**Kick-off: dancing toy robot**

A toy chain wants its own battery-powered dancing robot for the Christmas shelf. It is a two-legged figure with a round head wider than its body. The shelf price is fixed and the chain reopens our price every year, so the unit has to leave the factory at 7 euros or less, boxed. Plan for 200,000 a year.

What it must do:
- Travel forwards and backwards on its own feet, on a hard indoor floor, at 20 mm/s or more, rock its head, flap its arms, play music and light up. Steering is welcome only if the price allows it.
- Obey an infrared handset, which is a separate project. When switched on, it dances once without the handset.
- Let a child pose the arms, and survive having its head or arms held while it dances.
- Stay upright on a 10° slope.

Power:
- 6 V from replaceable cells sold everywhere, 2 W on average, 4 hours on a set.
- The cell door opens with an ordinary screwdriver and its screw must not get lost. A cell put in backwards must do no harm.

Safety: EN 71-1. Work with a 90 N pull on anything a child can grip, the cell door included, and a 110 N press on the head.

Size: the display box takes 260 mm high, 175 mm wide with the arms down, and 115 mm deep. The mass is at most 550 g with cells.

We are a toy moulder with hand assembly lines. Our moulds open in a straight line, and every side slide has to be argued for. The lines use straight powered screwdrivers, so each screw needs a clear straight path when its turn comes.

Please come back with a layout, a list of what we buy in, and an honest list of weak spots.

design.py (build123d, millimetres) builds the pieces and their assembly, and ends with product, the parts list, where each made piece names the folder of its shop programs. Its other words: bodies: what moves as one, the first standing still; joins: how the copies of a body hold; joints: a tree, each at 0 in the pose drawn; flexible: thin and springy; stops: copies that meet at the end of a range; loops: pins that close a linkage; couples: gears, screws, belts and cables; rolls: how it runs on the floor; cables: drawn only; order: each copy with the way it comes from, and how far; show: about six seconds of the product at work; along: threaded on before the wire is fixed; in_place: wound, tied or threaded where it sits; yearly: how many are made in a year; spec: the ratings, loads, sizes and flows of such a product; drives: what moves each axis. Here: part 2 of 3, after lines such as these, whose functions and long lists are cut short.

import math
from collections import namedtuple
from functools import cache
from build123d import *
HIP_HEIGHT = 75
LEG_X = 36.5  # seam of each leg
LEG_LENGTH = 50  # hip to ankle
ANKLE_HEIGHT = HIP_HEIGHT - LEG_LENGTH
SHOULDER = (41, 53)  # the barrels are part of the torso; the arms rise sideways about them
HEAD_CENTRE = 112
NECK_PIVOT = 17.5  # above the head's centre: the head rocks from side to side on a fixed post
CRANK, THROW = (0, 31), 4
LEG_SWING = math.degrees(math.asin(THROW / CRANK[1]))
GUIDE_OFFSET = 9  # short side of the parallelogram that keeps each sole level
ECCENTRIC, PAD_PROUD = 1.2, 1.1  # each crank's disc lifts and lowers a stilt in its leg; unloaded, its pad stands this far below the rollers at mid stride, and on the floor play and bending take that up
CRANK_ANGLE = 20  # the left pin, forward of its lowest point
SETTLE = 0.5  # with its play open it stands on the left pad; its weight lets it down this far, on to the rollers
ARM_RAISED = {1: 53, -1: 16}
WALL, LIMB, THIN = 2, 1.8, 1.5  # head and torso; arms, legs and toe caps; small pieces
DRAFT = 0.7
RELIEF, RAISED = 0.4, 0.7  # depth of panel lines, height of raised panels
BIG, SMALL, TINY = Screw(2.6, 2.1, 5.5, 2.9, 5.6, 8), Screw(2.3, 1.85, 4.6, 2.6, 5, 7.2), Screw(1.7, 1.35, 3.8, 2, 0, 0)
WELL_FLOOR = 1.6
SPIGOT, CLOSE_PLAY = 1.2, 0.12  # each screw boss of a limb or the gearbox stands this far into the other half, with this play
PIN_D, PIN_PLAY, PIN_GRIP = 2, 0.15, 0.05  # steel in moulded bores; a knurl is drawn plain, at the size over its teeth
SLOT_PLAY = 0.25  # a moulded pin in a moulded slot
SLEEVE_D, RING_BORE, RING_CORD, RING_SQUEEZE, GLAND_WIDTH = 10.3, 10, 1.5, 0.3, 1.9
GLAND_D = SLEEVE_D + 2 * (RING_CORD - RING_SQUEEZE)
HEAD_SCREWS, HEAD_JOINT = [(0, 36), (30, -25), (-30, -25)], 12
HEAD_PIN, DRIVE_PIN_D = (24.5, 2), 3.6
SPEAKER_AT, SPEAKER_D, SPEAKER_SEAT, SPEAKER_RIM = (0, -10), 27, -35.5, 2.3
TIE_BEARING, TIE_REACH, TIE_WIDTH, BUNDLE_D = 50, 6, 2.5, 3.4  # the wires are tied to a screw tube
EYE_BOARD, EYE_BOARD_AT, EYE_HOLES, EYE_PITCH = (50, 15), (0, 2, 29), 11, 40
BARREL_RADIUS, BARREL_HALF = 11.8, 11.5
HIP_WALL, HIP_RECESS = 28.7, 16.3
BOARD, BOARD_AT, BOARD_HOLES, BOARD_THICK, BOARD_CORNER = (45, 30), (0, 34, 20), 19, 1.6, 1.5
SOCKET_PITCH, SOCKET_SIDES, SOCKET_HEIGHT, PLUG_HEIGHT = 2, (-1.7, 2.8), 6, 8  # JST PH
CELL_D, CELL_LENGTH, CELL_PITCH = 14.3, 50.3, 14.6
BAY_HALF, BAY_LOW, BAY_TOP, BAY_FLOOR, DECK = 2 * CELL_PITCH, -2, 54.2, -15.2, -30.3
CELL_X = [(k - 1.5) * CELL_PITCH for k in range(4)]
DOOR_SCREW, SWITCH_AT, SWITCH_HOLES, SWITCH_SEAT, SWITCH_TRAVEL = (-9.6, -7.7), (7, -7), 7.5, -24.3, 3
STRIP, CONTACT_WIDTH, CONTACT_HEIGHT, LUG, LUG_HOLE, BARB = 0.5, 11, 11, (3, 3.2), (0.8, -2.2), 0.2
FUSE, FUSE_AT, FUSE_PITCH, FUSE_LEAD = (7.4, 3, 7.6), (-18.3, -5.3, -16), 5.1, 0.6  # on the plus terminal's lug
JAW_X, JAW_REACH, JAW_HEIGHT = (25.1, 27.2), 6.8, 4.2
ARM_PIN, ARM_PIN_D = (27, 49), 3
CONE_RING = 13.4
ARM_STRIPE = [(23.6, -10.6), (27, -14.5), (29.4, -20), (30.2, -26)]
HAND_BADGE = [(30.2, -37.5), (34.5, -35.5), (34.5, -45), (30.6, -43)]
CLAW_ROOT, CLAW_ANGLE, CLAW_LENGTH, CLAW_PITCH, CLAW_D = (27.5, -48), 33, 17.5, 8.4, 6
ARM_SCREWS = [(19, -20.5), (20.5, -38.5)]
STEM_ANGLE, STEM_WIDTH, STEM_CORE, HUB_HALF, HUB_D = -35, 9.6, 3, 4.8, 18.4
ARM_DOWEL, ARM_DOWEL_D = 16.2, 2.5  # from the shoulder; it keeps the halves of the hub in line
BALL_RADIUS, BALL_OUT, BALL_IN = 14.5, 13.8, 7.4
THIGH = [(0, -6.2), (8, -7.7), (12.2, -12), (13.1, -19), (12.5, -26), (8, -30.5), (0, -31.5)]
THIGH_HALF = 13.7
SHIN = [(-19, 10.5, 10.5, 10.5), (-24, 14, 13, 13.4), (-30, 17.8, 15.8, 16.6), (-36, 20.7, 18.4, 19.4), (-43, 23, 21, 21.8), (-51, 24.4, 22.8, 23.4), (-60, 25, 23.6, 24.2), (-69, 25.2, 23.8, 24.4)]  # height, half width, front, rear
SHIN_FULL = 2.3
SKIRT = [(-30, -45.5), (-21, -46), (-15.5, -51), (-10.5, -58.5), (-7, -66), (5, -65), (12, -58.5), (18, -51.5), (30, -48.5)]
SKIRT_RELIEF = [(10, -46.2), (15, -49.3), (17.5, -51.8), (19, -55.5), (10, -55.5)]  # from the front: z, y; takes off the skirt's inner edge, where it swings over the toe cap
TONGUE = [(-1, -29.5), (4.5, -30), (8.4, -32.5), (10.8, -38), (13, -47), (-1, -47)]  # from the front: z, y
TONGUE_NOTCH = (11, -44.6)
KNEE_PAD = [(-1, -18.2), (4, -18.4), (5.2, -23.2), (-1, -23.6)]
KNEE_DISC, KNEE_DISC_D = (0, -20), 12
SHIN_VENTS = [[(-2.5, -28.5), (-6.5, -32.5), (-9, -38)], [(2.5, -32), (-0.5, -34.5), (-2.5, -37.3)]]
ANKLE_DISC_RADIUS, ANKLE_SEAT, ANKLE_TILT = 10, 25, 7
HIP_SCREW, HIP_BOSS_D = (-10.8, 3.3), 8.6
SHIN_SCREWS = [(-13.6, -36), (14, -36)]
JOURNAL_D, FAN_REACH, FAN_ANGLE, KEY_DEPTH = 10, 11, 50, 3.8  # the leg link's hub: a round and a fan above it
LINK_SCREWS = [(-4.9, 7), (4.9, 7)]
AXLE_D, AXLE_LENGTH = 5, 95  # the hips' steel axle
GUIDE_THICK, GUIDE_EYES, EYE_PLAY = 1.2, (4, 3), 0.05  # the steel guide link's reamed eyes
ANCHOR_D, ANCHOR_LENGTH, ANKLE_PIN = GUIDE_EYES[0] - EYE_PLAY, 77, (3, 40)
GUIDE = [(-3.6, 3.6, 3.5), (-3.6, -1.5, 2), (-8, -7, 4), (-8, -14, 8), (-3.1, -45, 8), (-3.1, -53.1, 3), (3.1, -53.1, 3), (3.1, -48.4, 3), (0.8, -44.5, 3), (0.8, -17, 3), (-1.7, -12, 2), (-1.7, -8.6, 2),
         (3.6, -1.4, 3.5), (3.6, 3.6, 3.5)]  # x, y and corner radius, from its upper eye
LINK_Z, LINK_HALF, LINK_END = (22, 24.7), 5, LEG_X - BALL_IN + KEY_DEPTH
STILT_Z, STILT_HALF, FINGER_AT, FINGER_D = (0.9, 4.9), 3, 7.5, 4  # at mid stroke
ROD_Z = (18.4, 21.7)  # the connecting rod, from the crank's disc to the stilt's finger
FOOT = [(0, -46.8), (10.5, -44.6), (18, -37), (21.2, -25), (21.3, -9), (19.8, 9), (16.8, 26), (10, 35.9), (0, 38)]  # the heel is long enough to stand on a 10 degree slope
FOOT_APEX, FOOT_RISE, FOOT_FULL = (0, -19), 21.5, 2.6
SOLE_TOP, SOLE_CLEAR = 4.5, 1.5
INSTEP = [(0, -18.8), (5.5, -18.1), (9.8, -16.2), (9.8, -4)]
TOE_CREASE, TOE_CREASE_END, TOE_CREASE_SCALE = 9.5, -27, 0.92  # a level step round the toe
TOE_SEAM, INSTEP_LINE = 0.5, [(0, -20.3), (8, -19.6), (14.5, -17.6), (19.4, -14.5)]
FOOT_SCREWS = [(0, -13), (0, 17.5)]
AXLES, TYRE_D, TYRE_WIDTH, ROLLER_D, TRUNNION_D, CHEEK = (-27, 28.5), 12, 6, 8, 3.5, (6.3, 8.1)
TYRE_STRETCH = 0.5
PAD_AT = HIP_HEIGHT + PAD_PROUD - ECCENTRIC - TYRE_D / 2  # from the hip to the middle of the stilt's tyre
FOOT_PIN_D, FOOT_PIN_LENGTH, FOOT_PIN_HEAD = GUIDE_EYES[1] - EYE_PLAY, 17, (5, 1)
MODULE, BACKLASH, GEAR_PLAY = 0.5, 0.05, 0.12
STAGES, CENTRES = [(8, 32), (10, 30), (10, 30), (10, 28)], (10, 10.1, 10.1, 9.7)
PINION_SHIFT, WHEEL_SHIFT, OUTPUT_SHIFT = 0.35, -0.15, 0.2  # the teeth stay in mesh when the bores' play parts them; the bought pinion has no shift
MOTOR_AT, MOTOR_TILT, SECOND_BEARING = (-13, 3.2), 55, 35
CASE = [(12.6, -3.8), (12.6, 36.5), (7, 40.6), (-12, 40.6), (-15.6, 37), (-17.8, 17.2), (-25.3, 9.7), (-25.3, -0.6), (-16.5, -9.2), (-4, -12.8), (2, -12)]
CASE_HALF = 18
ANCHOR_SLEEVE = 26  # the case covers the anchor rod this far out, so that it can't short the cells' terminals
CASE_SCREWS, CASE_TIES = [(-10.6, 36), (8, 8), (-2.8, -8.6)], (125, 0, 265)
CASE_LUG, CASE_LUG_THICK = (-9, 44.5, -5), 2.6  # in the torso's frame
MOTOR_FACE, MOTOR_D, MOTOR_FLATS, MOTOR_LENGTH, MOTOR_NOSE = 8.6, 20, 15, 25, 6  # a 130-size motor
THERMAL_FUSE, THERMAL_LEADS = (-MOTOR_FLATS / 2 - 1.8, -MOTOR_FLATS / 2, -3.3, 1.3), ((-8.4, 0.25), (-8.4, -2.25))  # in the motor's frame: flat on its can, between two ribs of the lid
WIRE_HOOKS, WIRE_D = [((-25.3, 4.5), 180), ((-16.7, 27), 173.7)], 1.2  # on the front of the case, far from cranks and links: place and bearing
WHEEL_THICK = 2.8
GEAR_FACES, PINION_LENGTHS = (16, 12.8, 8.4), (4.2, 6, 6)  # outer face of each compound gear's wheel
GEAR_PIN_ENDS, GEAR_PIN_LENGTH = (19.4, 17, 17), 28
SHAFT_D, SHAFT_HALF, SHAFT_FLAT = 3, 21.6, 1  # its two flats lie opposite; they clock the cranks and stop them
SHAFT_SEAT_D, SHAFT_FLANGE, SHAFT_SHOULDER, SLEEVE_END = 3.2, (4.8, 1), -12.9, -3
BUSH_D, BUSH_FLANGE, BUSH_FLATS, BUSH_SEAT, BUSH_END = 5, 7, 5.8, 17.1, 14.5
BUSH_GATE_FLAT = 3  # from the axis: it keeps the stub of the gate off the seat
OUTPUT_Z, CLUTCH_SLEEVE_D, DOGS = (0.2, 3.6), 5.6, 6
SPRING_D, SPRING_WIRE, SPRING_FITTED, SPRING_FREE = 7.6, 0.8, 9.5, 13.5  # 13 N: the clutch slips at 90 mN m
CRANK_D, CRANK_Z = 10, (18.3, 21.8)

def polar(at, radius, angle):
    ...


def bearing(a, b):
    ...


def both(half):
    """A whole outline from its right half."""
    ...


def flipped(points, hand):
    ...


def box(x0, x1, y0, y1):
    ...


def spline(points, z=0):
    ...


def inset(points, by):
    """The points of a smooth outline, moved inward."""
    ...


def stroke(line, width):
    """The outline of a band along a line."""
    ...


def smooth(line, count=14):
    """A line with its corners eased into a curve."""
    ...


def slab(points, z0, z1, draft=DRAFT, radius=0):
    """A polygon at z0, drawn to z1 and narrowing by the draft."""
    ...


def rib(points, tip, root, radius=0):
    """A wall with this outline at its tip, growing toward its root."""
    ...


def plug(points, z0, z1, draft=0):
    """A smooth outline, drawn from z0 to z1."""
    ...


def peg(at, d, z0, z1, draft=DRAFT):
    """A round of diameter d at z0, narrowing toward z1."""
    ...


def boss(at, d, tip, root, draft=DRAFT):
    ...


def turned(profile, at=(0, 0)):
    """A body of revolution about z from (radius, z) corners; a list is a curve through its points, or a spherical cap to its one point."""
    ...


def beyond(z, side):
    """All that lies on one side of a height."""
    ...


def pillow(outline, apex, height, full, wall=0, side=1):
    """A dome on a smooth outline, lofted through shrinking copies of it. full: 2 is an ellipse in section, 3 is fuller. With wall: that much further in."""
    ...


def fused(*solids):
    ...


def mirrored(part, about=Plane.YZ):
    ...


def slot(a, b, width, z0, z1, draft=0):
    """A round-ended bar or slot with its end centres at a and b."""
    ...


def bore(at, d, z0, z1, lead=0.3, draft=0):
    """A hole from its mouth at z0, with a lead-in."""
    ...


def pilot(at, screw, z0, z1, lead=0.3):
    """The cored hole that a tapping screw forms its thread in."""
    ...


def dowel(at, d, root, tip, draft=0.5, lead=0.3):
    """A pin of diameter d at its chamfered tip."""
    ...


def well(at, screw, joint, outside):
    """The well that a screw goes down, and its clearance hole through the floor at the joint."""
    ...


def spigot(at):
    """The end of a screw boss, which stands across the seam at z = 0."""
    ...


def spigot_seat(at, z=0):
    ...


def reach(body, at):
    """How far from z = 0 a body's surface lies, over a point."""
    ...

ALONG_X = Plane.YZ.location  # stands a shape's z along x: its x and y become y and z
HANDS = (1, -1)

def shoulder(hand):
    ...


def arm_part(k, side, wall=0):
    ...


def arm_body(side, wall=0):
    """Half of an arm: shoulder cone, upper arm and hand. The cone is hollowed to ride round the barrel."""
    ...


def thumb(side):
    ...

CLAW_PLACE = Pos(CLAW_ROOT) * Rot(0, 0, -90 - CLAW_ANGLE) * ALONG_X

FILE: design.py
def claw_seat(side):
    """The pocket in a hand that takes the claws' root and its two ears."""
    ends = (0, -CLAW_PITCH / 2), (0, CLAW_PITCH / 2)
    root = slab([(-CLAW_D / 2 - 0.2, 0), (CLAW_D / 2 + 0.2, 0), (CLAW_D / 2 + 0.1, ends[side > 0][1]), (-CLAW_D / 2 - 0.1, ends[side > 0][1])], -1, CLAW_LENGTH, 0)
    pocket = fused(root, peg(ends[side > 0], CLAW_D + 0.2, -1, CLAW_LENGTH, 0), slab(box(-CLAW_D / 2 - 1.4, CLAW_D / 2 + 1.4, 0, side * 2.6), -1, 1.4, 0))
    return CLAW_PLACE * (pocket - Rot(side * DRAFT, 0, 0) * beyond(-0.12, -1))


def stem_pocket(side):
    return slot(*(polar((0, 0), r, STEM_ANGLE) for r in (HUB_D / 2 + 1.1, BARREL_RADIUS + 0.2)), STEM_CORE, 0, side * (HUB_HALF - THIN), DRAFT)


def arm_wells():
    return [well(at, SMALL, -SPIGOT, -15) for at in ARM_SCREWS]


def arm_half(side):
    claw_way, pin = -90 - CLAW_ANGLE, polar((0, 0), ARM_DOWEL, STEM_ANGLE)
    keeper = rib(stroke([polar(CLAW_ROOT, -1.3, claw_way), polar(CLAW_ROOT, 2.6, claw_way)], CLAW_D + 8), 0, side * 12)
    bosses = [boss(at, SMALL.boss if side > 0 else SMALL.tube, 0, side * 15) for at in ARM_SCREWS] + [boss(pin, 2 * ARM_DOWEL_D, 0, side * 15)]
    webs = [Rot(0, 0, STEM_ANGLE) * rib(box(BARREL_RADIUS - 1, BARREL_RADIUS + 8, way * (STEM_WIDTH / 2 - 1.2), way * (STEM_WIDTH / 2 + 0.1)), 0, side * 13) for way in HANDS]  # they tie the stem to the shell
    with BuildPart() as half:
        add([arm_body(side), thumb(side)])
        add(arm_body(side, LIMB).cut(keeper, *bosses, *webs), mode=Mode.SUBTRACT)
        add([peg((0, 0), HUB_D, 0, side * HUB_HALF), slab(stroke([polar((0, 0), r, STEM_ANGLE) for r in (6, BARREL_RADIUS + 1)], STEM_WIDTH), 0, side * (HUB_HALF - 0.1))])  # hub and stem
        add([stem_pocket(side), claw_seat(side), peg((0, 0), SLEEVE_D + 0.42, 0, side * HUB_HALF)], mode=Mode.SUBTRACT)
        add(bore((0, 0), GLAND_D, 0, side * GLAND_WIDTH / 2, 0.2), mode=Mode.SUBTRACT)
        if side > 0:
            add([spigot(ARM_SCREWS[1]), dowel(ARM_SCREWS[0], SMALL.boss - 2 * CLOSE_PLAY, 0, -SPIGOT), dowel(pin, ARM_DOWEL_D - CLOSE_PLAY, 0, -ARM_DOWEL_D)])  # the middle one has more play
            add([pilot(at, SMALL, -SPIGOT, reach(arm_part(k + 1, 1, LIMB), at) - 0.3) for k, at in enumerate(ARM_SCREWS)], mode=Mode.SUBTRACT)
        else:
            add([*arm_wells(), *(spigot_seat(at) for at in ARM_SCREWS), bore(pin, ARM_DOWEL_D, 0, -6, draft=0.55)], mode=Mode.SUBTRACT)
        add((peg((0, 0), 2 * CONE_RING + 0.7, side * 2, side * 15, 0) - peg((0, 0), 2 * CONE_RING - 0.7, side * 2, side * 15, 0)).cut(arm_part(0, side, RELIEF), arm_part(1, side, -RELIEF)), mode=Mode.SUBTRACT)
        add(slab(stroke(smooth(ARM_STRIPE, 5), 1.7), side * 2, side * 15, 0) - arm_part(1, side, RELIEF), mode=Mode.SUBTRACT)
        add((slab(HAND_BADGE, 0, side * 12, 0) & arm_part(2, side, -RELIEF)) - arm_part(2, side, THIN / 2))
    return half.part


@cache
def make_left_arm_front():
    return arm_half(1)


@cache
def make_left_arm_back():
    return arm_half(-1)


def make_right_arm_front():
    return mirrored(make_left_arm_front())


def make_right_arm_back():
    return mirrored(make_left_arm_back())


def make_claws():
    r, ends = CLAW_D / 2, [(0, hand * CLAW_PITCH / 2) for hand in HANDS]
    with BuildPart() as claws:
        add([slot(*ends, CLAW_D, 0, 5.5, DRAFT), slab(box(-r - 1.2, r + 1.2, -2.4, 2.4), 0, 1.3, 0)])
        add([turned([(0, 5.5), (r - 0.15, 5.5), [(0.75 * r, 12), (0.9, CLAW_LENGTH - 0.65)], [(0, CLAW_LENGTH)]], at) for at in ends])
        add([slot(*ends, CLAW_D - 2.8, 0, 4.1, DRAFT), *(peg(at, CLAW_D - 3.1, 4.1, 12.5, 5) for at in ends)], mode=Mode.SUBTRACT)
    return claws.part


# ---- Legs
@cache
def shin(side, wall=0):
    rows, turns = [], [math.radians(t) for t in (15, 34, 53, 73, 90, 107, 127, 146, 165)]
    for y, *sizes in SHIN:
        half, front, rear = (size - 1.05 * wall for size in sizes)
        across = [math.copysign(abs(math.cos(t)) ** (2 / SHIN_FULL), math.cos(t)) * (1 - 0.03 * math.sin(t)) for t in turns]
        points = [(u * (rear if u > 0 else front), y, side * half * math.sin(t) ** (2 / SHIN_FULL)) for u, t in zip(across, turns)]
        ends = (rear, y, 0), (-front, y, 0)
        rows.append(Wire([Edge.make_spline([ends[0], *points, ends[1]], [(-0.3, 0, side * half / 3.1), (-0.3, 0, -side * half / 3.1)], parameters=list(range(11)), scale=False), Edge.make_line(*ends[::-1])]))
    return Solid.make_loft(rows)


@cache
def thigh(side, wall=0):
    return pillow(both(THIGH), (0, -20), THIGH_HALF, 2.2, wall, side)


def ankle_place(side):
    """The seat of an ankle disc leans with the shin; its z points out of the leg."""
    return Pos(0, -LEG_LENGTH, side * ANKLE_SEAT) * Rot(-side * ANKLE_TILT, 90 - side * 90, 0)


@cache
def leg_body(side, wall=0):
    """Half of a leg: hip ball, thigh, flared shin and ankle boss, side 1 the outer half; with wall, the same body that much further in."""
    r, high, seat = BALL_RADIUS - wall, BALL_OUT - wall, ANKLE_DISC_RADIUS + 0.9 - wall
    if side > 0:
        ball = turned([(0, 0), (r, 0), [(0, high)]])
        crown = [(seat, 0.3 - wall), (0, 0.3 - wall)]
    else:
        ball = turned([(0, 0), (r, 0), [(r - 0.45, (wall - BALL_IN) / 2), (r - 1.4, wall - BALL_IN)], (0, wall - BALL_IN)])
        crown = [(seat, 0.9 - wall), (seat - 2, 1.3 - wall), (seat - 2.4, 1.9 - wall), [(0, 2.7 - wall)]]
    return fused(ball, thigh(side, wall), shin(side, wall), ankle_place(side) * turned([(0, -6 - wall), (seat + 1.2, -6 - wall), *crown]))


def skirt_cuts(side):
    """What is cut from the shin to clear the foot."""
    half, top = TONGUE_NOTCH
    edge = smooth(SKIRT[:5], 8) + smooth(SKIRT[5:], 6) + [(30, -80), (-30, -80)]
    relief = ALONG_X * slab([(y, side * z) for z, y in SKIRT_RELIEF], -25, -12, 0)
    return [slab(edge, 0, side * 32), slab(box(-35, -10, -60, top), 0, side * half, 1.5), relief]


def raised_panel(outline, body, side):
    """A panel that stands proud of the leg's front; outline as seen from there."""
    return ((ALONG_X * slab([(y, side * z) for z, y in outline], -30, -5, 0)) & body(side, -RAISED)) - body(side, THIN / 2)


def hip_scoop():
    return boss(HIP_SCREW, HIP_BOSS_D - 0.6, WELL_FLOOR, 16).fuse(peg(HIP_SCREW, SMALL.clear, -1, WELL_FLOOR, 0))


def keyed(d, flats, z0, z1, draft, square=False):
    """A round with two flats, or four."""
    long = flats / 2 if square else d
    return peg((0, 0), d, z0, z1, draft) & slab(box(-flats / 2, flats / 2, -long, long), z0, z1, draft)


def link_hub(z0, z1, more=0, draft=0.5, out=FAN_REACH):
    """The hub of a leg link, that much larger all round: a round on the axle, and a fan that takes the torque and two screws."""
    apex = (0, -more / math.sin(math.radians(FAN_ANGLE)))
    wedge = slab([apex, polar(apex, 30, 90 - FAN_ANGLE), polar(apex, 30, 90 + FAN_ANGLE)], z0, z1, draft)
    return peg((0, 0), JOURNAL_D + 2 * more, z0, z1, draft) + (wedge & peg((0, 0), 2 * (out + more), z0, z1, draft))


def hip_socket():
    return link_hub(-BALL_IN, KEY_DEPTH - BALL_IN, 0.04) + link_hub(-BALL_IN, 0.3 - BALL_IN, 0.3, 45)


def finger_way(z0, z1, top=FINGER_AT + ECCENTRIC):
    return slot((0, FINGER_AT - ECCENTRIC), (0, top), FINGER_D + 0.8, z0, z1, 0.5)


def anchor_way(width, z0, z1, draft):
    """The anchor rod's path through the swinging leg."""
    return slot(*(polar((0, 0), GUIDE_OFFSET, way * LEG_SWING) for way in (-1, 1)), width, z0, z1, draft)


def shin_wells():
    return [well(at, SMALL, -SPIGOT, -26) for at in SHIN_SCREWS]


def leg_half(side):
    ankle, tie, axle_boss, floor = (0, -LEG_LENGTH), 1.6 if side > 0 else 2.4, STILT_Z[1] + 0.3, KEY_DEPTH + THIN - BALL_IN
    inside = [boss(ankle, ANKLE_PIN[0] + 3, side * (CHEEK[1] + 0.35), side * 30)]
    for x, y in SHIN_SCREWS:
        inside += [boss((x, y), SMALL.boss if side > 0 else SMALL.tube, 0, side * 26), rib(box(x, 1.6 * x, y - tie, y + tie), 0, side * 26)]
    if side > 0:
        inside += [boss(HIP_SCREW, HIP_BOSS_D + 1.8, 0, 16), boss((0, 0), AXLE_D + 4.4, axle_boss, 16)]
    else:
        inside += [link_hub(-BALL_IN, floor, LIMB, DRAFT, BALL_RADIUS), anchor_way(ANCHOR_D + 4.4, -BALL_IN, -GUIDE_THICK / 2 - 0.3, DRAFT)]
    with BuildPart() as half:
        add(leg_body(side))
        add(leg_body(side, LIMB).cut(*inside), mode=Mode.SUBTRACT)
        add([raised_panel(TONGUE, shin, side), raised_panel(KNEE_PAD, thigh, side)])
        add((peg(KNEE_DISC, KNEE_DISC_D, side * 8, side * 16) & thigh(side, -RAISED)) - leg_body(side, THIN / 2))
        add(peg(HIP_SCREW, HIP_BOSS_D, 0, WELL_FLOOR if side > 0 else 0.1 - BALL_IN))
        add([*skirt_cuts(side), anchor_way(2 * GUIDE[0][1] + 0.8, 0, side * (GUIDE_THICK / 2 + 0.3), 0)], mode=Mode.SUBTRACT)
        add(bore(ankle, ANKLE_PIN[0] + 0.24, side * (CHEEK[1] + 0.35), side * (ANKLE_SEAT - 0.7) - 1.3, draft=0.55), mode=Mode.SUBTRACT)
        if side > 0:
            add([spigot(at) for at in SHIN_SCREWS])
            add([hip_scoop(), ankle_place(1) * peg((0, 0), 2 * (ANKLE_DISC_RADIUS + 0.1), 0, 1, -12)], mode=Mode.SUBTRACT)
            add(bore((0, 0), AXLE_D + 0.2, axle_boss, BALL_OUT - LIMB - 0.4, 0.5, 0.55), mode=Mode.SUBTRACT)
            add([pilot(at, SMALL, -SPIGOT, reach(shin(1, LIMB), at) - 2) for at in SHIN_SCREWS], mode=Mode.SUBTRACT)
            add([slab(stroke(smooth(vent, 3), 1.5), 8, 30, 0) - shin(1, RELIEF) for vent in SHIN_VENTS], mode=Mode.SUBTRACT)
        else:
            add([*shin_wells(), *(spigot_seat(at) for at in SHIN_SCREWS), hip_socket(), pilot(HIP_SCREW, SMALL, 0, -BALL_IN - 1)], mode=Mode.SUBTRACT)
            add([peg((0, 0), AXLE_D + 0.3, 0, -BALL_IN, 0), *(peg(at, SMALL.clear, floor, -BALL_IN, 0) for at in LINK_SCREWS)], mode=Mode.SUBTRACT)
            add([finger_way(floor, floor - THIN - 0.1), anchor_way(ANCHOR_D + 0.7, 0, -BALL_IN - 1, 0.5)], mode=Mode.SUBTRACT)
    return half.part


@cache
def make_left_leg_outer():
    return leg_half(1)


@cache
def make_left_leg_inner():
    return leg_half(-1)


def make_right_leg_outer():
    return mirrored(make_left_leg_outer(), Plane.XY)


def make_right_leg_inner():
    return mirrored(make_left_leg_inner(), Plane.XY)


def make_ankle_disc():
    r = ANKLE_DISC_RADIUS
    with BuildPart() as disc:
        add(turned([(0, 0.8), (r - 4.2, 0.5), (r - 4, 0), (r, 0), (r, 0.9), (r - 1.8, 1.4), (r - 2.1, 1.7), [(0, 2.4)]]))
    return disc.part


def make_leg_link():
    """Turns on the hip axle, with its hub in the torso's seam and screwed into the leg; the crank pin swings it by the slot, and its rim behind the hip wall keeps the leg on."""
    (z0, z1), rim, top = LINK_Z, HIP_WALL - 2, (0, CRANK[1] + THROW)
    under_jaws = CRANK[1] - THROW - DRIVE_PIN_D / 2 - JAW_HEIGHT - 1.5
    with BuildPart() as link:
        add([slot((0, 0), top, 2 * LINK_HALF, z0, z1), slab(box(-LINK_HALF, LINK_HALF, 0, under_jaws), z1, z0 + 4, 0)])
        add([link_hub(z0, rim, 0.05), peg((0, 0), JOURNAL_D + 1.2, z0, rim), slab(box(-LINK_HALF, LINK_HALF, 0, FAN_REACH + 2.5), z0 + 4, rim, 0), link_hub(rim, LINK_END)])
        add([slot((0, CRANK[1] - THROW - 0.3), (0, CRANK[1] + THROW + 0.3), DRIVE_PIN_D + SLOT_PLAY, z0, z1), finger_way(LINK_END, z0 - 0.1, FAN_REACH - 1)], mode=Mode.SUBTRACT)
        add([bore((0, 0), AXLE_D + CLOSE_PLAY, end, rim) for end in (z0, LINK_END)], mode=Mode.SUBTRACT)
        add([pilot(at, SMALL, LINK_END, z0 + THIN) for at in LINK_SCREWS], mode=Mode.SUBTRACT)
    return link.part


def make_guide_link():
    """A steel strap, set forward where it passes the waist of the leg."""
    with BuildPart() as link:
        with BuildSketch() as strap:
            Polygon(*(corner[:2] for corner in GUIDE), align=None)
            for x, y, radius in GUIDE:
                fillet(strap.vertices().sort_by_distance((x, y))[0], radius)
            for y, d in zip((0, -LEG_LENGTH), GUIDE_EYES):
                with Locations((0, y)):
                    Circle(d / 2, mode=Mode.SUBTRACT)
        extrude(amount=GUIDE_THICK / 2, both=True)
    return link.part


def make_stilt():
    """Slides along the leg on the hip axle and the ankle pin. A tyre on its drum is the pad that the robot pushes off with; the stilt gives like a spring, so the rollers take a child's press."""
    (z0, z1), travel, finger, pad = STILT_Z, ECCENTRIC + 0.3, (0, FINGER_AT), (0, -PAD_AT)
    fork, hub = AXLE_D / 2 + 2.1, CHEEK[0] - 0.3
    hip, ankle = ([(0, y - travel), (0, y + travel)] for y in (0, -LEG_LENGTH))
    head = both([(1.6, FINGER_AT + 2.3), (fork, travel + 2), (fork, -travel - 2), (STILT_HALF - 0.5, -9)])
    with BuildPart() as stilt:
        add([slab(head, z0, z1), slab(box(-STILT_HALF, STILT_HALF, -PAD_AT, -6), z0, z1), peg(pad, ROLLER_D + 1.4, z0, z1), *(slot(*ankle, ANKLE_PIN[0] + 4, z0, way * hub, DRAFT) for way in HANDS)])
        add([dowel(finger, FINGER_D - 0.05, z0, ROD_Z[0] + 0.2 - LEG_X, lead=0.5), Pos(pad) * keyed(ROLLER_D + 0.6, ROLLER_D - 0.2, z0, z0 - TYRE_WIDTH, DRAFT, square=True)])
        add([slot(*hip, AXLE_D + SLOT_PLAY, z1, z0, 0.5), *(slot(*ankle, ANKLE_PIN[0] + SLOT_PLAY, z0, way * hub, -0.5) for way in HANDS)], mode=Mode.SUBTRACT)
        add(peg(pad, ROLLER_D - 3.4, z1, z0 - TYRE_WIDTH + THIN), mode=Mode.SUBTRACT)
    return stilt.part


def make_connecting_rod():
    """Its ring runs on the crank's eccentric disc, shut in by the leg link; its eye takes the stilt's finger."""
    (z0, z1), eye = ROD_Z, (0, FINGER_AT - CRANK[1])
    with BuildPart() as rod:
        add([peg((0, 0), CRANK_D + 3.4, z0, z1), peg(eye, FINGER_D + 2.8, z0, z1), slab(box(-2, 2, eye[1], 0), z0, z1)])
        add([bore(at, d + PIN_PLAY, end, (z0 + z1) / 2) for at, d in (((0, 0), CRANK_D), (eye, FINGER_D)) for end in ROD_Z], mode=Mode.SUBTRACT)
    return rod.part


# ---- Feet
@cache
def foot_dome(wall=0):
    return pillow(both(FOOT), FOOT_APEX, FOOT_RISE, FOOT_FULL, wall)


@cache
def foot_body(wall=0):
    """The toe cap with the instep that stands up behind the shin's tongue."""
    return foot_dome(wall).fuse(slab(both([(max(x - wall, 0), y + wall) for x, y in INSTEP]), 12, FOOT_RISE + 5 - wall, 1))


def ankle_opening():
    return slab(box(-30, 30, -6.5, GUIDE_OFFSET + 5), 14.3, 40, -1.5)


SOLE_BOSS = SOLE_CLEAR + 2.4 + WELL_FLOOR


def make_toe_cap():
    # One shell on a flat sole; the seam down its middle is a moulded line
    joint, axle_top = SOLE_BOSS - SOLE_TOP, (TYRE_D + TRUNNION_D + SLOT_PLAY) / 2 - SOLE_TOP
    keepers = [rib(flipped(box(CHEEK[0] - 0.2, 25, y - 0.6, y + 0.6), hand), axle_top, FOOT_RISE) for y in AXLES for hand in HANDS]  # they close the rollers' seats
    bosses = [dowel(at, SMALL.boss - CLOSE_PLAY - 0.02, 30, joint) for at in FOOT_SCREWS]
    crease = [(x * TOE_CREASE_SCALE, FOOT_APEX[1] + (y - FOOT_APEX[1]) * TOE_CREASE_SCALE) for x, y in both(FOOT)]
    seams = [box(-TOE_SEAM / 2, TOE_SEAM / 2, *ends) for ends in ((-50, INSTEP_LINE[0][1]), (GUIDE_OFFSET, 40))]
    lines = [*seams, stroke(smooth(flipped(INSTEP_LINE[:0:-1], -1) + INSTEP_LINE), 0.8)]
    with BuildPart() as cap:
        add(foot_body())
        add(foot_body(LIMB).cut(*keepers, *bosses), mode=Mode.SUBTRACT)
        add([ankle_opening(), *(pilot(at, SMALL, joint, reach(foot_body(LIMB), at) - 1.5) for at in FOOT_SCREWS)], mode=Mode.SUBTRACT)
        add(slab(box(-30, 30, -60, TOE_CREASE_END), TOE_CREASE, FOOT_RISE, 0) - plug(crease, 0, 30), mode=Mode.SUBTRACT)
        for line in lines:
            add(slab(line, 1, 30, 0) - foot_dome(RELIEF / 2), mode=Mode.SUBTRACT)
    return cap.part


def foot_pins():
    """Place (y, z) and hole of the guide pin and the ankle pin."""
    return [((GUIDE_OFFSET, ANKLE_HEIGHT), FOOT_PIN_D - PIN_GRIP), ((0, ANKLE_HEIGHT), ANKLE_PIN[0] + CLOSE_PLAY)]


def cheek_holes(hand):
    """With their lead-ins, from outside."""
    return [ALONG_X * bore(at, d, hand * (CHEEK[1] + 0.1), hand * (CHEEK[0] - 0.6), 0.4) for at, d in foot_pins()]


def sole_wells():
    return [well(at, SMALL, SOLE_BOSS, 0) for at in FOOT_SCREWS]


def make_sole():
    """Two cheeks along it carry the ankle, and the rollers in open seats; the stilt's pad comes through its middle."""
    outline, floor, top, low = both(FOOT), SOLE_CLEAR + THIN, ANKLE_HEIGHT + 3.8, TYRE_D / 2 + 3
    front, rear, half = AXLES[0] - 4.2, AXLES[1] + 4.2, TYRE_WIDTH / 2 + 2.6
    cheek = [(front - 0.3, 2), (front, low), (-10, low), (-4, top - 2), (-2, top), (GUIDE_OFFSET + 1.8, top), (GUIDE_OFFSET + 3.8, top - 2), (GUIDE_OFFSET + 4.6, 13), (GUIDE_OFFSET + 9, low), (rear, low), (rear + 0.3, 2)]
    with BuildPart() as sole:
        add(Solid.make_loft([spline(inset(outline, by), z) for by, z in ((2, SOLE_CLEAR), (0.6, floor), (0, SOLE_TOP))]))
        add(Solid.make_loft([spline(inset(outline, by), z) for by, z in ((2.4, floor), (THIN, SOLE_TOP))]), mode=Mode.SUBTRACT)
        add([rib(flipped(box(*CHEEK, -50, 40), hand), top, 1) & (ALONG_X * slab(cheek, -10, 10, 0)) for hand in HANDS])
        add([boss(at, SMALL.tube, SOLE_BOSS + SPIGOT, 2) for at in FOOT_SCREWS])
        add([*sole_wells(), *(spigot_seat(at, SOLE_BOSS + SPIGOT) for at in FOOT_SCREWS)], mode=Mode.SUBTRACT)
        add([slab(box(-half, half, y - way, y + way), 1, floor + 0.1, 0) for y, way in ((AXLES[0], 5.8), (AXLES[1], 5.8), (0, 8.8))], mode=Mode.SUBTRACT)
        for y in AXLES:
            r, z = (TRUNNION_D + SLOT_PLAY) / 2, TYRE_D / 2
            add(ALONG_X * fused(peg((y, z), 2 * r, -9, 9, 0), slab([(y - r, z), (y + r, z), (y + r + 0.3, low), (y - r - 0.3, low)], -9, 9, 0)), mode=Mode.SUBTRACT)
        add([hole for hand in HANDS for hole in cheek_holes(hand)], mode=Mode.SUBTRACT)
    return sole.part


def make_roller():
    """Runs free both ways on its trunnions; the tyre is pushed up to its flange."""
    half, shoulder, end = TYRE_WIDTH / 2, CHEEK[0] - 0.6, CHEEK[1] + 0.4
    with BuildPart() as roller:
        add([peg((0, 0), ROLLER_D + 1.4, -half, -half - 1, 0), dowel((0, 0), ROLLER_D - 0.05, -half, half)])
        add([part for way in HANDS for part in (peg((0, 0), TRUNNION_D + 1.5, way * half, way * shoulder, 0), dowel((0, 0), TRUNNION_D, way * shoulder, way * end, 0))])
        add([peg((0, 0), 1.5, way * end, 0, 0.5) for way in HANDS], mode=Mode.SUBTRACT)
    return roller.part


def make_tyre():
    """Stretched on to a roller, or on to the square drum of a stilt."""
    with BuildPart() as tyre:
        Cylinder(TYRE_D / 2, TYRE_WIDTH)
        chamfer(tyre.edges().filter_by(GeomType.CIRCLE), 0.4)
        Hole((ROLLER_D - TYRE_STRETCH) / 2)
    return tyre.part


# ---- Gearbox
def gear_axes():
    """Motor, three compound gears and crankshaft."""
    first = polar(MOTOR_AT, CENTRES[0], MOTOR_TILT)
    second = polar(first, CENTRES[1], SECOND_BEARING)
    span = math.dist(second, CRANK)
    turn = math.degrees(math.acos((CENTRES[2] ** 2 + span ** 2 - CENTRES[3] ** 2) / (2 * CENTRES[2] * span)))
    return [MOTOR_AT, first, second, polar(second, CENTRES[2], bearing(second, CRANK) + turn), CRANK]


AXES = gear_axes()
MOTOR_PLACE = Pos(MOTOR_AT) * Rot(0, 0, MOTOR_TILT)  # its flats face along x


def toothed(teeth, shift, z0, z1):
    """Involute teeth of 20 degrees, the first on +x."""
    pressure, pitch = math.radians(20), MODULE * teeth / 2
    base, root, tip = pitch * math.cos(pressure), pitch - MODULE * (1.25 - shift), pitch + MODULE * (1 + shift)

    def half_angle(r):
        slope = math.acos(min(base / r, 1))
        return math.degrees((MODULE * (math.pi / 2 + 2 * shift * math.tan(pressure)) - BACKLASH) / (2 * pitch) + math.tan(pressure) - pressure - math.tan(slope) + slope)

    low, edges = max(root + 0.05, base), []
    flank = (low, (low + tip) / 2, tip)
    for k in range(teeth):
        def at(r, way, tooth=k):
            return (*polar((0, 0), r, 360 * tooth / teeth + way * half_angle(r)), z0)
        edges += [Edge.make_line(at(root, -1), at(low, -1)), Edge.make_three_point_arc(*(at(r, -1) for r in flank)), Edge.make_line(at(tip, -1), at(tip, 1)),
                  Edge.make_three_point_arc(*(at(r, 1) for r in flank[::-1])), Edge.make_line(at(low, 1), at(root, 1)), Edge.make_line(at(root, 1), at(root, -1, k + 1))]
    return Solid.extrude(Face(Wire(edges)), (0, 0, z1 - z0))


def compound_gear(k):
    """A wheel under z = 0, with the next stage's pinion under it."""
    end = -WHEEL_THICK - PINION_LENGTHS[k]
    with BuildPart() as gear:
        add([toothed(STAGES[k][1], WHEEL_SHIFT, 0, -WHEEL_THICK), toothed(STAGES[k + 1][0], PINION_SHIFT, -WHEEL_THICK, end)])
        with BuildSketch():
            Circle(MODULE * STAGES[k][1] / 2 - 2.2)
            Circle(2.6, mode=Mode.SUBTRACT)
        extrude(amount=-1, mode=Mode.SUBTRACT)
        add(bore((0, 0), PIN_D + GEAR_PLAY, 0, end), mode=Mode.SUBTRACT)
    return gear.part


def make_first_gear():
    return compound_gear(0)


def make_middle_gear():
    return compound_gear(1)


def dogs(inner, outer):
    """The clutch's V-shaped face teeth, under the output gear's upper face."""
    top = OUTPUT_Z[1]
    return [Rot(0, 0, 360 * k / DOGS) * ALONG_X * slab([(-0.85, top), (0.85, top), (0.15, top - 0.7), (-0.15, top - 0.7)], inner, outer, 0) for k in range(DOGS)]


def make_output_gear():
    with BuildPart() as gear:
        add(toothed(STAGES[3][1], OUTPUT_SHIFT, *OUTPUT_Z))
        Hole(CLUTCH_SLEEVE_D / 2 + 0.1)
        add(dogs(2.5, 5.2), mode=Mode.SUBTRACT)
    return gear.part


def make_clutch_hub():
    """Passes freely over the shaft's end, and is pressed along the knurl until its sleeve meets the collar."""
    top = OUTPUT_Z[1]
    with BuildPart() as hub:
        add([peg((0, 0), 11, top, top + THIN, 0), dowel((0, 0), CLUTCH_SLEEVE_D - 0.1, top, SLEEVE_END)])
        add(dogs(2.5, 5))
        add(bore((0, 0), SHAFT_SEAT_D - 0.09, SLEEVE_END, top + THIN), mode=Mode.SUBTRACT)
    return hub.part


SPRING_SEAT = OUTPUT_Z[0] - SPRING_FITTED

def make_spring_collar():
    """Slides over the knurl and lies between the shaft's flange and the hub, which sets the spring's length."""
    foot, top = SHAFT_SHOULDER - SPRING_SEAT, SLEEVE_END - SPRING_SEAT
    with BuildPart() as collar:
        add([peg((0, 0), SPRING_D + 1.4, 0, -THIN, 0), dowel((0, 0), CLUTCH_SLEEVE_D, 0, top), peg((0, 0), CLUTCH_SLEEVE_D + 0.4, -THIN, foot)])
        add(bore((0, 0), SHAFT_SEAT_D + PIN_PLAY, foot, top), mode=Mode.SUBTRACT)
    return collar.part


def make_clutch_spring():
    return ring(SPRING_D, SPRING_D - 2 * SPRING_WIRE, SPRING_FITTED)


def steel_pin(d, length, start=0):
    with BuildPart() as pin:
        with BuildSketch(Plane.XY.offset(start)):
            Circle(d / 2)
        extrude(amount=length)
        chamfer(pin.edges().filter_by(GeomType.CIRCLE), d / 10)
    return pin.part


def shaft_profile():
    r, seat, (flange, thick), top = SHAFT_D / 2, SHAFT_SEAT_D / 2, SHAFT_FLANGE, OUTPUT_Z[1] + THIN
    return [(0, -SHAFT_HALF), (r - 0.3, -SHAFT_HALF), (r, 0.3 - SHAFT_HALF), (r, SHAFT_SHOULDER - thick), (flange / 2, SHAFT_SHOULDER - thick), (flange / 2, SHAFT_SHOULDER), (seat, SHAFT_SHOULDER),
            (seat, top), (r, top + 0.3), (r, SHAFT_HALF - 0.3), (r - 0.3, SHAFT_HALF), (0, SHAFT_HALF)]


def shaft_flat(hand):
    """What a flat takes from an end of the crankshaft."""
    return slab(flipped(box(SHAFT_FLAT, SHAFT_D, -SHAFT_D, SHAFT_D), hand), hand * CRANK_Z[0], hand * CRANK_Z[1], 0)


def make_crankshaft():
    """Knurled only under the clutch hub; the ends that pass through the bushes are plain and thinner."""
    with BuildPart() as shaft:
        add(turned(shaft_profile()))
        add([shaft_flat(hand) for hand in HANDS], mode=Mode.SUBTRACT)
    return shaft.part


def make_anchor_rod():
    """A knurl holds it in the gear case; the guide links hang on its ends."""
    return steel_pin(ANCHOR_D, ANCHOR_LENGTH, -ANCHOR_LENGTH / 2)


def make_hip_axle():
    """Hardened, and without a groove: it takes a squeeze on the feet. A knurl holds it in the gear case."""
    return steel_pin(AXLE_D, AXLE_LENGTH, -AXLE_LENGTH / 2)


def foot_pin_profile():
    r, (head, high) = FOOT_PIN_D / 2, FOOT_PIN_HEAD
    return [(0, -FOOT_PIN_LENGTH), (r - 0.3, -FOOT_PIN_LENGTH), (r, 0.3 - FOOT_PIN_LENGTH), (r, 0), (head / 2, 0), (head / 2, high - 0.3), (head / 2 - 0.3, high), (0, high)]


def make_foot_pin():
    """The guide link's lower pin. Its head stops on a cheek of the sole, with the knurl in that cheek."""
    with BuildPart() as pin:
        add(turned(foot_pin_profile()))
    return pin.part


def make_shaft_bush():
    """Its flange is shut in between the case and the crank, and its flats keep it from turning."""
    face = CRANK_Z[0] - 0.15
    with BuildPart() as bush:
        add([keyed(BUSH_FLANGE, BUSH_FLATS, BUSH_SEAT, face, 0), dowel((0, 0), BUSH_D, BUSH_SEAT, BUSH_END, 0)])
        add(slab(box(-BUSH_FLANGE, BUSH_FLANGE, BUSH_GATE_FLAT, BUSH_FLANGE), BUSH_SEAT, face, 0), mode=Mode.SUBTRACT)
        add(bore((0, 0), SHAFT_D + PIN_PLAY, BUSH_END, face, 0.2), mode=Mode.SUBTRACT)
    return bush.part


def make_crank():
    """Its disc is the stilt's eccentric; the flat in its bore lies toward the pin."""
    z0, z1 = CRANK_Z
    with BuildPart() as crank:
        add([peg((ECCENTRIC, 0), CRANK_D, z0, z1, 0.5), dowel((THROW, 0), DRIVE_PIN_D - 0.05, z1, JAW_X[1] + 0.4)])
        add(bore((0, 0), SHAFT_D - PIN_GRIP, z0, z1) - shaft_flat(1), mode=Mode.SUBTRACT)
    return crank.part


def case_body(side, wall=0):
    edge = stroke([CASE[-1], *CASE, CASE[0]], 2 * wall)[1:len(CASE) + 1] if wall else CASE
    return slab(edge, 0, side * (CASE_HALF - wall), 0.55, 3 - wall)


def case_wells():
    return [well(at, SMALL, -SPIGOT, -CASE_HALF - 1) for at in CASE_SCREWS]


def case_bores(side):
    """For the bush, the hip axle and the anchor rod, which go in from outside."""
    seat = fused(Pos(CRANK) * keyed(BUSH_FLANGE + 0.2, BUSH_FLATS + 0.2, side * CASE_HALF, side * BUSH_SEAT, 0), bore(CRANK, BUSH_D + GEAR_PLAY, side * BUSH_SEAT, side * BUSH_END, 0.2))
    fit = -0.06 if side > 0 else CLOSE_PLAY  # the rods are tight in the case and slide through the lid
    sleeve = bore((GUIDE_OFFSET, 0), ANCHOR_D + 0.3, side * ANCHOR_SLEEVE, side * CASE_HALF, 0.1, 0.55)
    return [seat, sleeve, *(bore(at, d + fit, side * CASE_HALF, side * (BUSH_END - 0.5)) for at, d in (((0, 0), AXLE_D), ((GUIDE_OFFSET, 0), ANCHOR_D)))]


def spacer_cores():
    return [peg(at, 2.6, -CASE_HALF, end - GEAR_PIN_LENGTH - 1.6) for at, end in zip(AXES[1:4], GEAR_PIN_ENDS)]


def hook_places():
    return [Pos(at) * Rot(0, 0, way) for at, way in WIRE_HOOKS]


def hook_notches():
    """Each is narrower than the four wires that are pushed into it."""
    return [place * slab(box(0.2, WIRE_D + 0.15, -2.3, 2.3), 0, 4 * WIRE_D + 0.4, 0.55) for place in hook_places()]


def motor_ribs(side):
    """Ribs round the motor's can; in the case also a ledge for its face, and a seat for its nose that is open toward the first gear."""
    root, r, flat = side * (CASE_HALF - 0.5), MOTOR_D / 2 + 0.25, MOTOR_FLATS / 2 + 0.25
    ribs = [rib(box(-0.7, 0.7, way * r, way * (r + 2.5 + way)), 0, root) for way in HANDS] + [rib(box(-flat - 4, -flat, y - 0.6, y + 0.6), 0, root) for y in (-4.5, 4.5)]
    if side > 0:
        ribs += [rib(box(-0.55, 0.55, way * 6.5, way * (r + 1)), MOTOR_FACE + 0.3, root) for way in HANDS]
        opening = slab([(0, 0), polar((0, 0), 12, -62), polar((0, 0), 12, 62)], MOTOR_FACE, root, 0.55)
        ribs.append(boss((0, 0), MOTOR_NOSE + 2.6, MOTOR_FACE + 0.3, root).cut(opening, peg((0, 0), MOTOR_NOSE + PIN_PLAY, MOTOR_FACE, root, 0.55)))
    else:
        ribs += [rib(box(flat, flat + 1.5, y - 0.6, y + 0.6), 0, root) for y in (-5.5, 5.5)]
    return [MOTOR_PLACE * r for r in ribs]


def thermal_fuse_way():
    """The thermal fuse's way in through the lid, beside the motor's can"""
    x0, x1, y0, y1 = THERMAL_FUSE
    return MOTOR_PLACE * slab(box(x0 - 0.15, x1 + 0.15, y0 - 0.15, y1 + 0.15), THIN - CASE_HALF, -CASE_HALF, 0)


def case_half(side):
    outer, root = side * CASE_HALF, side * (CASE_HALF - 0.5)
    if side > 0:
        stops = [GEAR_FACES[0] + 0.2, GEAR_FACES[1] + 0.2, GEAR_FACES[2] + 0.2]
    else:
        stops = [face - WHEEL_THICK - length - 0.2 for face, length in zip(GEAR_FACES, PINION_LENGTHS)]
    spacers = [boss(at, PIN_D + (2.1 if side > 0 else 2.4), stop, root) for at, stop in zip(AXES[1:4], stops)]
    if side > 0:  # the bosses of the second and third gear are opened toward the wheel that passes them
        for k in (1, 2):
            spacers[k] -= Pos(AXES[k + 1]) * Rot(0, 0, bearing(AXES[k + 1], AXES[k])) * slab(box(0.5, 4, -4, 4), stops[k], CASE_HALF - THIN, 1)
    inside = [boss(at, SMALL.boss if side > 0 else SMALL.tube, 0, root) for at in CASE_SCREWS]
    inside += [rib(stroke([at, polar(at, 6, way)], 4), 0, root) for at, way in zip(CASE_SCREWS, CASE_TIES) if side > 0]
    if side < 0:  # one of the motor's ribs is tied to the screw tube beside it
        inside.append(rib(stroke([polar(MOTOR_AT, MOTOR_D / 2 + 1.1, MOTOR_TILT - 90), CASE_SCREWS[2]], 1.4), 0, root))
    axle_boss = boss((0, 0), AXLE_D + 3, side * BUSH_END, root)
    if side < 0:  # in the lid it is opened toward the motor; a rib backs the wall under the lug
        axle_boss -= Rot(0, 0, bearing((0, 0), MOTOR_AT)) * slab(box(1.6, 6, -6, 6), side * BUSH_END, root, 0.55)
        inside.append(rib(box(-CASE_LUG[2] - CASE_LUG_THICK, 12, CASE[2][1] - 4.2, CASE[2][1]), 0, root))
    inside += [axle_boss, *(boss(at, d, side * BUSH_END, root) for at, d in ((CRANK, BUSH_FLANGE + 2), ((GUIDE_OFFSET, 0), ANCHOR_D + 2.8)))]
    with BuildPart() as half:
        add(case_body(side))
        add(case_body(side, THIN).cut(*inside, *motor_ribs(side)), mode=Mode.SUBTRACT)
        add([*spacers, peg((GUIDE_OFFSET, 0), ANCHOR_D + 2.3, outer, side * ANCHOR_SLEEVE, 0.5)])
        add(peg((0, -AXLE_D / 2 - 2), 3, outer, side * (LINK_Z[0] - 0.1)))  # keeps the leg link off the crank
        add(case_bores(side), mode=Mode.SUBTRACT)
        if side > 0:
            add([peg(AXES[1], PIN_D + 2.4, outer, GEAR_PIN_ENDS[0] + 1.2), *(spigot(at) for at in CASE_SCREWS)])
            add([place * slab(box(-1, WIRE_D + 1.5, -2, 2), 0, 4 * WIRE_D + 2) for place in hook_places()])
            add([boss(at, PIN_D + 0.02, end + 0.05, stop, 0.55) for at, end, stop in zip(AXES[1:4], GEAR_PIN_ENDS, stops)], mode=Mode.SUBTRACT)
            add([*hook_notches(), peg(MOTOR_AT, PIN_D + 1, CASE_HALF - THIN, outer, 0), *(pilot(at, SMALL, -SPIGOT, CASE_HALF - THIN) for at in CASE_SCREWS)], mode=Mode.SUBTRACT)
        else:
            for at, end, stop in zip(AXES[1:4], GEAR_PIN_ENDS, stops):
                floor = end - GEAR_PIN_LENGTH - 0.15
                add(bore(at, PIN_D + 0.03 + 2 * (stop - floor) * math.tan(math.radians(0.55)), stop, floor, 0.5, 0.55), mode=Mode.SUBTRACT)
            add([*spacer_cores(), *(spigot_seat(at) for at in CASE_SCREWS)], mode=Mode.SUBTRACT)
            add([*case_wells(), peg(MOTOR_AT, 10.2, THIN - CASE_HALF, outer, 0), MOTOR_PLACE * slab(box(-3.4, -1.4, -8, 8), THIN - CASE_HALF, outer, 0), thermal_fuse_way()], mode=Mode.SUBTRACT)
            x, y, z = CASE_LUG  # a forked lug for the screw into the torso
            fork = [(CASE[2][1] - 1, 0), (y + 3.6, 0), (y + 3.3, x - 3.2), (y + 1.45, x - 3.2), (y + 1.3, x + 1.4), (y - 1.3, x + 1.4), (y - 1.45, x - 3.2), (CASE[2][1] - 1, x - 3.2)]
            add((ALONG_X * slab(fork, -z - 4, -z + 1, 0)) & slab(box(-z - CASE_LUG_THICK, -z, 30, 60), 0, x - 4, 0.55))
            add(slab([(-z - 1, CASE[2][1] - 1), (-z - 1, y + 3), (-z - CASE_LUG_THICK, y + 3), (-z - 10, CASE[2][1] - 1)], 0, -3.2))  # its gusset
    return half.part


def make_gear_case():
    return case_half(1)


def make_gear_lid():
    return case_half(-1)


# ---- Bought parts
def make_motor():
    with BuildPart() as motor:
        add(keyed(MOTOR_D, MOTOR_FLATS, 0, -MOTOR_LENGTH, 0))
        add([peg((0, 0), MOTOR_NOSE, 0, 1.6, 0), peg((0, 0), 10, -MOTOR_LENGTH, -MOTOR_LENGTH - 2, 0)])
        add([slab(box(-2.55, -2.25, way * 5.3, way * 7.3), -MOTOR_LENGTH, -MOTOR_LENGTH - 3.2, 0) for way in HANDS])  # solder tags
        add([peg((0, 0), PIN_D + 0.06, 1.6, -MOTOR_LENGTH - 1, 0), peg((0, 0), 13.4, -1.5, -19.5, 0)], mode=Mode.SUBTRACT)
    return motor.part


def make_motor_rotor():
    with BuildPart() as rotor:
        add([peg((0, 0), PIN_D, 9.5, -MOTOR_LENGTH - 0.9, 0), peg((0, 0), 12.8, -1.6, -19.4, 0)])
    return rotor.part


def make_motor_pinion():
    with BuildPart() as pinion:
        add(toothed(STAGES[0][0], 0, 0, -4.5))
        add(bore((0, 0), PIN_D - 0.02, -4.5, 0, 0.15), mode=Mode.SUBTRACT)
    return pinion.part


def make_thermal_fuse():
    """In the motor's frame: one lead goes to a tag and is drawn with its solder, the other takes the yellow wire."""
    (tag, wire), end, out = THERMAL_LEADS, 0.7 - MOTOR_LENGTH, -MOTOR_LENGTH - 3
    with BuildPart() as fuse:
        add([slab(box(*THERMAL_FUSE), end, end + 6, 0, 0.4), peg(wire, FUSE_LEAD, end + 0.5, out, 0), peg(tag, FUSE_LEAD, end + 0.5, out + 0.2, 0)])
        add([slot(tag, (-2.95, -6.3), FUSE_LEAD - 0.1, out + 0.3, out + 0.9), slab(box(-3.2, -2.55, -6.9, -5.7), out + 0.1, out + 1.1, 0)])
    return fuse.part


def make_speaker():
    r = SPEAKER_D / 2
    with BuildPart() as speaker:
        add(turned([(0, 1.2), (r - 1.5, 0.6), (r - 1.5, 0), (r, 0), (r, SPEAKER_RIM), (r - 2, SPEAKER_RIM), (8, 4), (6.5, 4), (6.5, 6.5), (0, 6.5)]))
    return speaker.part


def make_cell():
    r = CELL_D / 2
    with BuildPart() as cell:
        add(turned([(0, 0), (r - 0.4, 0), (r, 0.5), (r, CELL_LENGTH - 1.7), (r - 0.4, CELL_LENGTH - 1.2), (2.55, CELL_LENGTH - 1.2), (2.55, CELL_LENGTH), (0, CELL_LENGTH)]))
    return cell.part


def make_switch():
    with BuildPart() as switch:
        with BuildSketch():
            RectangleRounded(19.5, 5.6, 1)
            with GridLocations(2 * SWITCH_HOLES, 0, 2, 1):
                Circle(TINY.clear / 2, mode=Mode.SUBTRACT)
        extrude(amount=0.5)
        add(slab(box(-5.3, 5.3, -2.8, 2.8), 0, 5, 0))
        add([slab(box(x - 0.2, x + 0.2, -0.8, 0.8), 5, 7.5, 0) for x in (-3, 0, 3)])
        add([slab(box(-1.55 - SWITCH_TRAVEL / 2, 1.55 + SWITCH_TRAVEL / 2, -1.55, 1.55), 0, 0.5, 0), slab(box(-4.6, 4.6, -2.05, 2.05), 0.5, 2.6, 0)], mode=Mode.SUBTRACT)
    return switch.part


def make_switch_slider():
    with BuildPart() as slider:
        add([slab(box(-1.5, 1.5, -1.5, 1.5), -7.5, 0.55, 0), slab(box(-3, 3, -2, 2), 0.55, 2.55, 0)])
    return slider.part


def make_o_ring():
    with BuildPart() as o_ring:
        Torus((RING_BORE + RING_CORD) / 2, RING_CORD / 2)
    return o_ring.part


def tie_loop(more):
    """Round a screw tube and the bundle of wires beside it."""
    big, small = BIG.tube / 2 + 0.11 + more, BUNDLE_D / 2 + more
    turn = math.degrees(math.acos((big - small) / TIE_REACH))
    tube, bundle = [polar((0, 0), big, way) for way in (turn, 180, -turn)], [polar((TIE_REACH, 0), small, way) for way in (-turn, 0, turn)]
    return Face(Wire([Edge.make_three_point_arc(*tube), Edge.make_line(tube[2], bundle[0]), Edge.make_three_point_arc(*bundle), Edge.make_line(bundle[2], tube[0])]))


def make_cable_tie():
    with BuildPart() as tie:
        with BuildSketch():
            add(tie_loop(0.9))
            add(tie_loop(0), mode=Mode.SUBTRACT)
            with Locations((0, BIG.tube / 2 + 2.2)):
                Rectangle(4.4, 3.6)
        extrude(amount=TIE_WIDTH)
    return tie.part


def ring(outside, inside, height):
    with BuildPart() as piece:
        with BuildSketch():
            Circle(outside / 2)
            Circle(inside / 2, mode=Mode.SUBTRACT)
        extrude(amount=height)
    return piece.part


def make_fuse():
    """In the torso's frame: one lead is bent through the plus terminal's lug and drawn with its solder, the other takes the red wire."""
    (x, y, z), (width, thick, high), hole = FUSE_AT, FUSE, BAY_FLOOR - LUG_HOLE[1]
    leads = [[(x - FUSE_PITCH / 2, y, z - 2), (x - FUSE_PITCH / 2, y, z + 0.6), (CELL_X[0], y, hole), (CELL_X[0], BAY_LOW + STRIP, hole)], [(x + FUSE_PITCH / 2, y, z - 2), (x + FUSE_PITCH / 2, y, hole - 1)]]
    with BuildPart() as fuse:
        with Locations((x, y, z - high / 2)):
            Box(width, thick, high)
        fillet(fuse.edges(), 1.1)
        for points in leads:
            with BuildLine() as lead:
                FilletPolyline(*points, radius=0.7) if len(points) > 2 else Line(*points)
            with BuildSketch(Plane(points[0])):
                Circle(FUSE_LEAD / 2)
            sweep(path=lead.wire())
        with BuildSketch(Plane.XZ.offset(-BAY_LOW)):
            with Locations((CELL_X[0], hole + 0.15)):
                SlotOverall(LUG[0] - 0.2, 1.3)
        extrude(amount=0.4, taper=30)
    return fuse.part


def plug_outline(ways, more=0):
    """With the key on one side."""
    half, (back, front) = (ways - 1) * SOCKET_PITCH / 2, SOCKET_SIDES
    return both([(half + 1.45 + more, back + 0.5 - more), (half + 1.45 + more, front - 1.1 + more), (half + more, front - 1.1 + more), (half + more, front - 0.5 + more)])


def make_socket(ways):
    """Hangs under z = 0; its pins are left out"""
    half = (ways - 1) * SOCKET_PITCH / 2 + 1.95
    with BuildPart() as socket:
        add(slab(box(-half, half, *SOCKET_SIDES), 0, -SOCKET_HEIGHT, 0))
        add(slab(plug_outline(ways), -1.5, -SOCKET_HEIGHT, 0), mode=Mode.SUBTRACT)
    return socket.part


def make_plug(ways):
    half = (ways - 1) * SOCKET_PITCH / 2 + 1.9
    with BuildPart() as housing:
        add([slab(plug_outline(ways, 0.015), -1.5, -PLUG_HEIGHT, 0), slab(box(-half, half, *SOCKET_SIDES), -SOCKET_HEIGHT - 0.8, -PLUG_HEIGHT, 0)])
        with BuildSketch(Plane.XY.offset(-PLUG_HEIGHT)):
            with GridLocations(SOCKET_PITCH, 0, ways, 1):
                Rectangle(1.4, 1.5)
        extrude(amount=4, mode=Mode.SUBTRACT)
    return housing.part


def pan_screw(d, length, washer=0, tapping=True):
    r, high = 0.95 * d if tapping else d, 0.83 * d
    tip = [(0.1 * d, -length), (d / 2, 0.8 * d - length)] if tapping else [(0.38 * d, -length), (d / 2, 0.12 * d - length)]
    head = [(washer / 2, 0), (washer / 2, 0.5), (r, 0.5)] if washer else [(r, 0)]
    with BuildPart() as screw:
        add(turned([(0, -length), *tip, (d / 2, 0), *head, (r, 0.58 * high), (0.67 * r, high), (0, high)]))
        with BuildSketch(Plane.XY.offset(high)):
            Rectangle(d, d / 5)
            Rectangle(d / 5, d)
        extrude(amount=-high / 2, mode=Mode.SUBTRACT)
    return screw.part


FACING = Pos(0, 0, HIP_HEIGHT + SETTLE) * Plane.XZ.location  # the torso's frame
SIDEWAYS = Pos(0, 0, HIP_HEIGHT + SETTLE) * Plane.YZ.location  # the gearbox's frame
FLIP = Rot(180, 0, 0)
PIN_BEARING = {1: 270 - CRANK_ANGLE, -1: 90 - CRANK_ANGLE}
CRANK_PIN = {hand: polar(CRANK, THROW, PIN_BEARING[hand]) for hand in HANDS}
LEG_ANGLE = {hand: bearing((0, 0), CRANK_PIN[hand]) - 90 for hand in HANDS}
FRAME_LIFT = {hand: CRANK_PIN[hand][1] - CRANK[1] for hand in HANDS}


def head_roll(lift):
    """The head's roll to its right, with the head frame that far above mid stroke."""
    x, y = HEAD_PIN[0], HEAD_PIN[1] - NECK_PIVOT
    return math.degrees(math.asin((y + lift) / math.hypot(x, y)) - math.atan2(y, x))


def lever_drop(lift):
    """How far a shoulder lever's fork points below the level."""
    return bearing((0, 0), (SHOULDER[0] - ARM_PIN[0], SHOULDER[1] - ARM_PIN[1] - lift))


def stilt_lift(pin):
    """With the crank pin at this bearing: how far the stilt stands above mid stroke, and the connecting rod's angle to the leg."""
    leg, rod = math.radians(bearing((0, 0), polar(CRANK, THROW, pin))), CRANK[1] - FINGER_AT
    x, y = polar(CRANK, ECCENTRIC, pin)
    along, across = x * math.cos(leg) + y * math.sin(leg), y * math.cos(leg) - x * math.sin(leg)
    return along - math.sqrt(rod ** 2 - across ** 2) - FINGER_AT, math.degrees(math.asin(across / rod))


def gear_turns():
    """The angle of each toothed piece, motor first, at which the teeth mesh."""
    turns = [0]
    for k in range(3, -1, -1):
        way, (pinion, wheel) = bearing(AXES[k + 1], AXES[k]), STAGES[k]
        turns.insert(0, way + 180 - (0.5 - (way - turns[0]) * wheel / 360) * 360 / pinion)
    return turns


TURNS = gear_turns()
HEAD = FACING * Pos(0, HEAD_CENTRE + NECK_PIVOT) * Rot(0, 0, head_roll(FRAME_LIFT[1])) * Pos(0, -NECK_PIVOT)
ARM = {hand: FACING * Pos(shoulder(hand)) * Rot(0, 0, hand * ARM_RAISED[hand]) for hand in HANDS}
LEVER = {hand: FACING * Pos(shoulder(hand)) * Rot(0, 0, 90 + hand * (90 + lever_drop(FRAME_LIFT[hand]))) for hand in HANDS}
LEG = {hand: SIDEWAYS * Pos(0, 0, hand * LEG_X) * Rot(0, 0, LEG_ANGLE[hand]) for hand in HANDS}
FOOT_AT = {hand: Pos((LEG[hand] * Pos(0, -LEG_LENGTH)).position - Vector(0, 0, ANKLE_HEIGHT)) for hand in HANDS}
STILT_LIFT, ROD_ANGLE = ({hand: stilt_lift(PIN_BEARING[hand])[k] for hand in HANDS} for k in (0, 1))
STILT = {hand: LEG[hand] * Pos(0, STILT_LIFT[hand]) * Rot(0, 90 - 90 * hand, 0) for hand in HANDS}
ROD = {hand: SIDEWAYS * Pos(polar(CRANK, ECCENTRIC, PIN_BEARING[hand])) * Rot(0, 0, LEG_ANGLE[hand] + ROD_ANGLE[hand]) * Rot(0, 90 - 90 * hand, 0) for hand in HANDS}
ROLLERS = [FOOT_AT[hand] * ALONG_X * Pos(y, TYRE_D / 2) for hand in HANDS for y in AXLES]
PADS = [STILT[hand] * Pos(0, -PAD_AT, STILT_Z[0] - TYRE_WIDTH / 2) for hand in HANDS]
SHAFT = SIDEWAYS * Pos(CRANK)
MOTOR = SIDEWAYS * Pos(0, 0, MOTOR_FACE) * MOTOR_PLACE
SWITCH = FACING * Pos(*SWITCH_AT, SWITCH_SEAT)
MAIN_BOARD, EYES = FACING * Pos(BOARD_AT), HEAD * Pos(EYE_BOARD_AT)
BUNDLE = polar(HEAD_SCREWS[2], TIE_REACH, TIE_BEARING)


def from_behind(frame, at, z):
    return frame * Pos(*at, z) * FLIP


def in_leg(hand, at, z, way):
    """A screw in a leg, z from the seam outward; way 1 if it goes in from the outer side."""
    return LEG[hand] * Pos(*at, hand * z) * (Rot(0, 0, 0) if hand * way > 0 else FLIP)
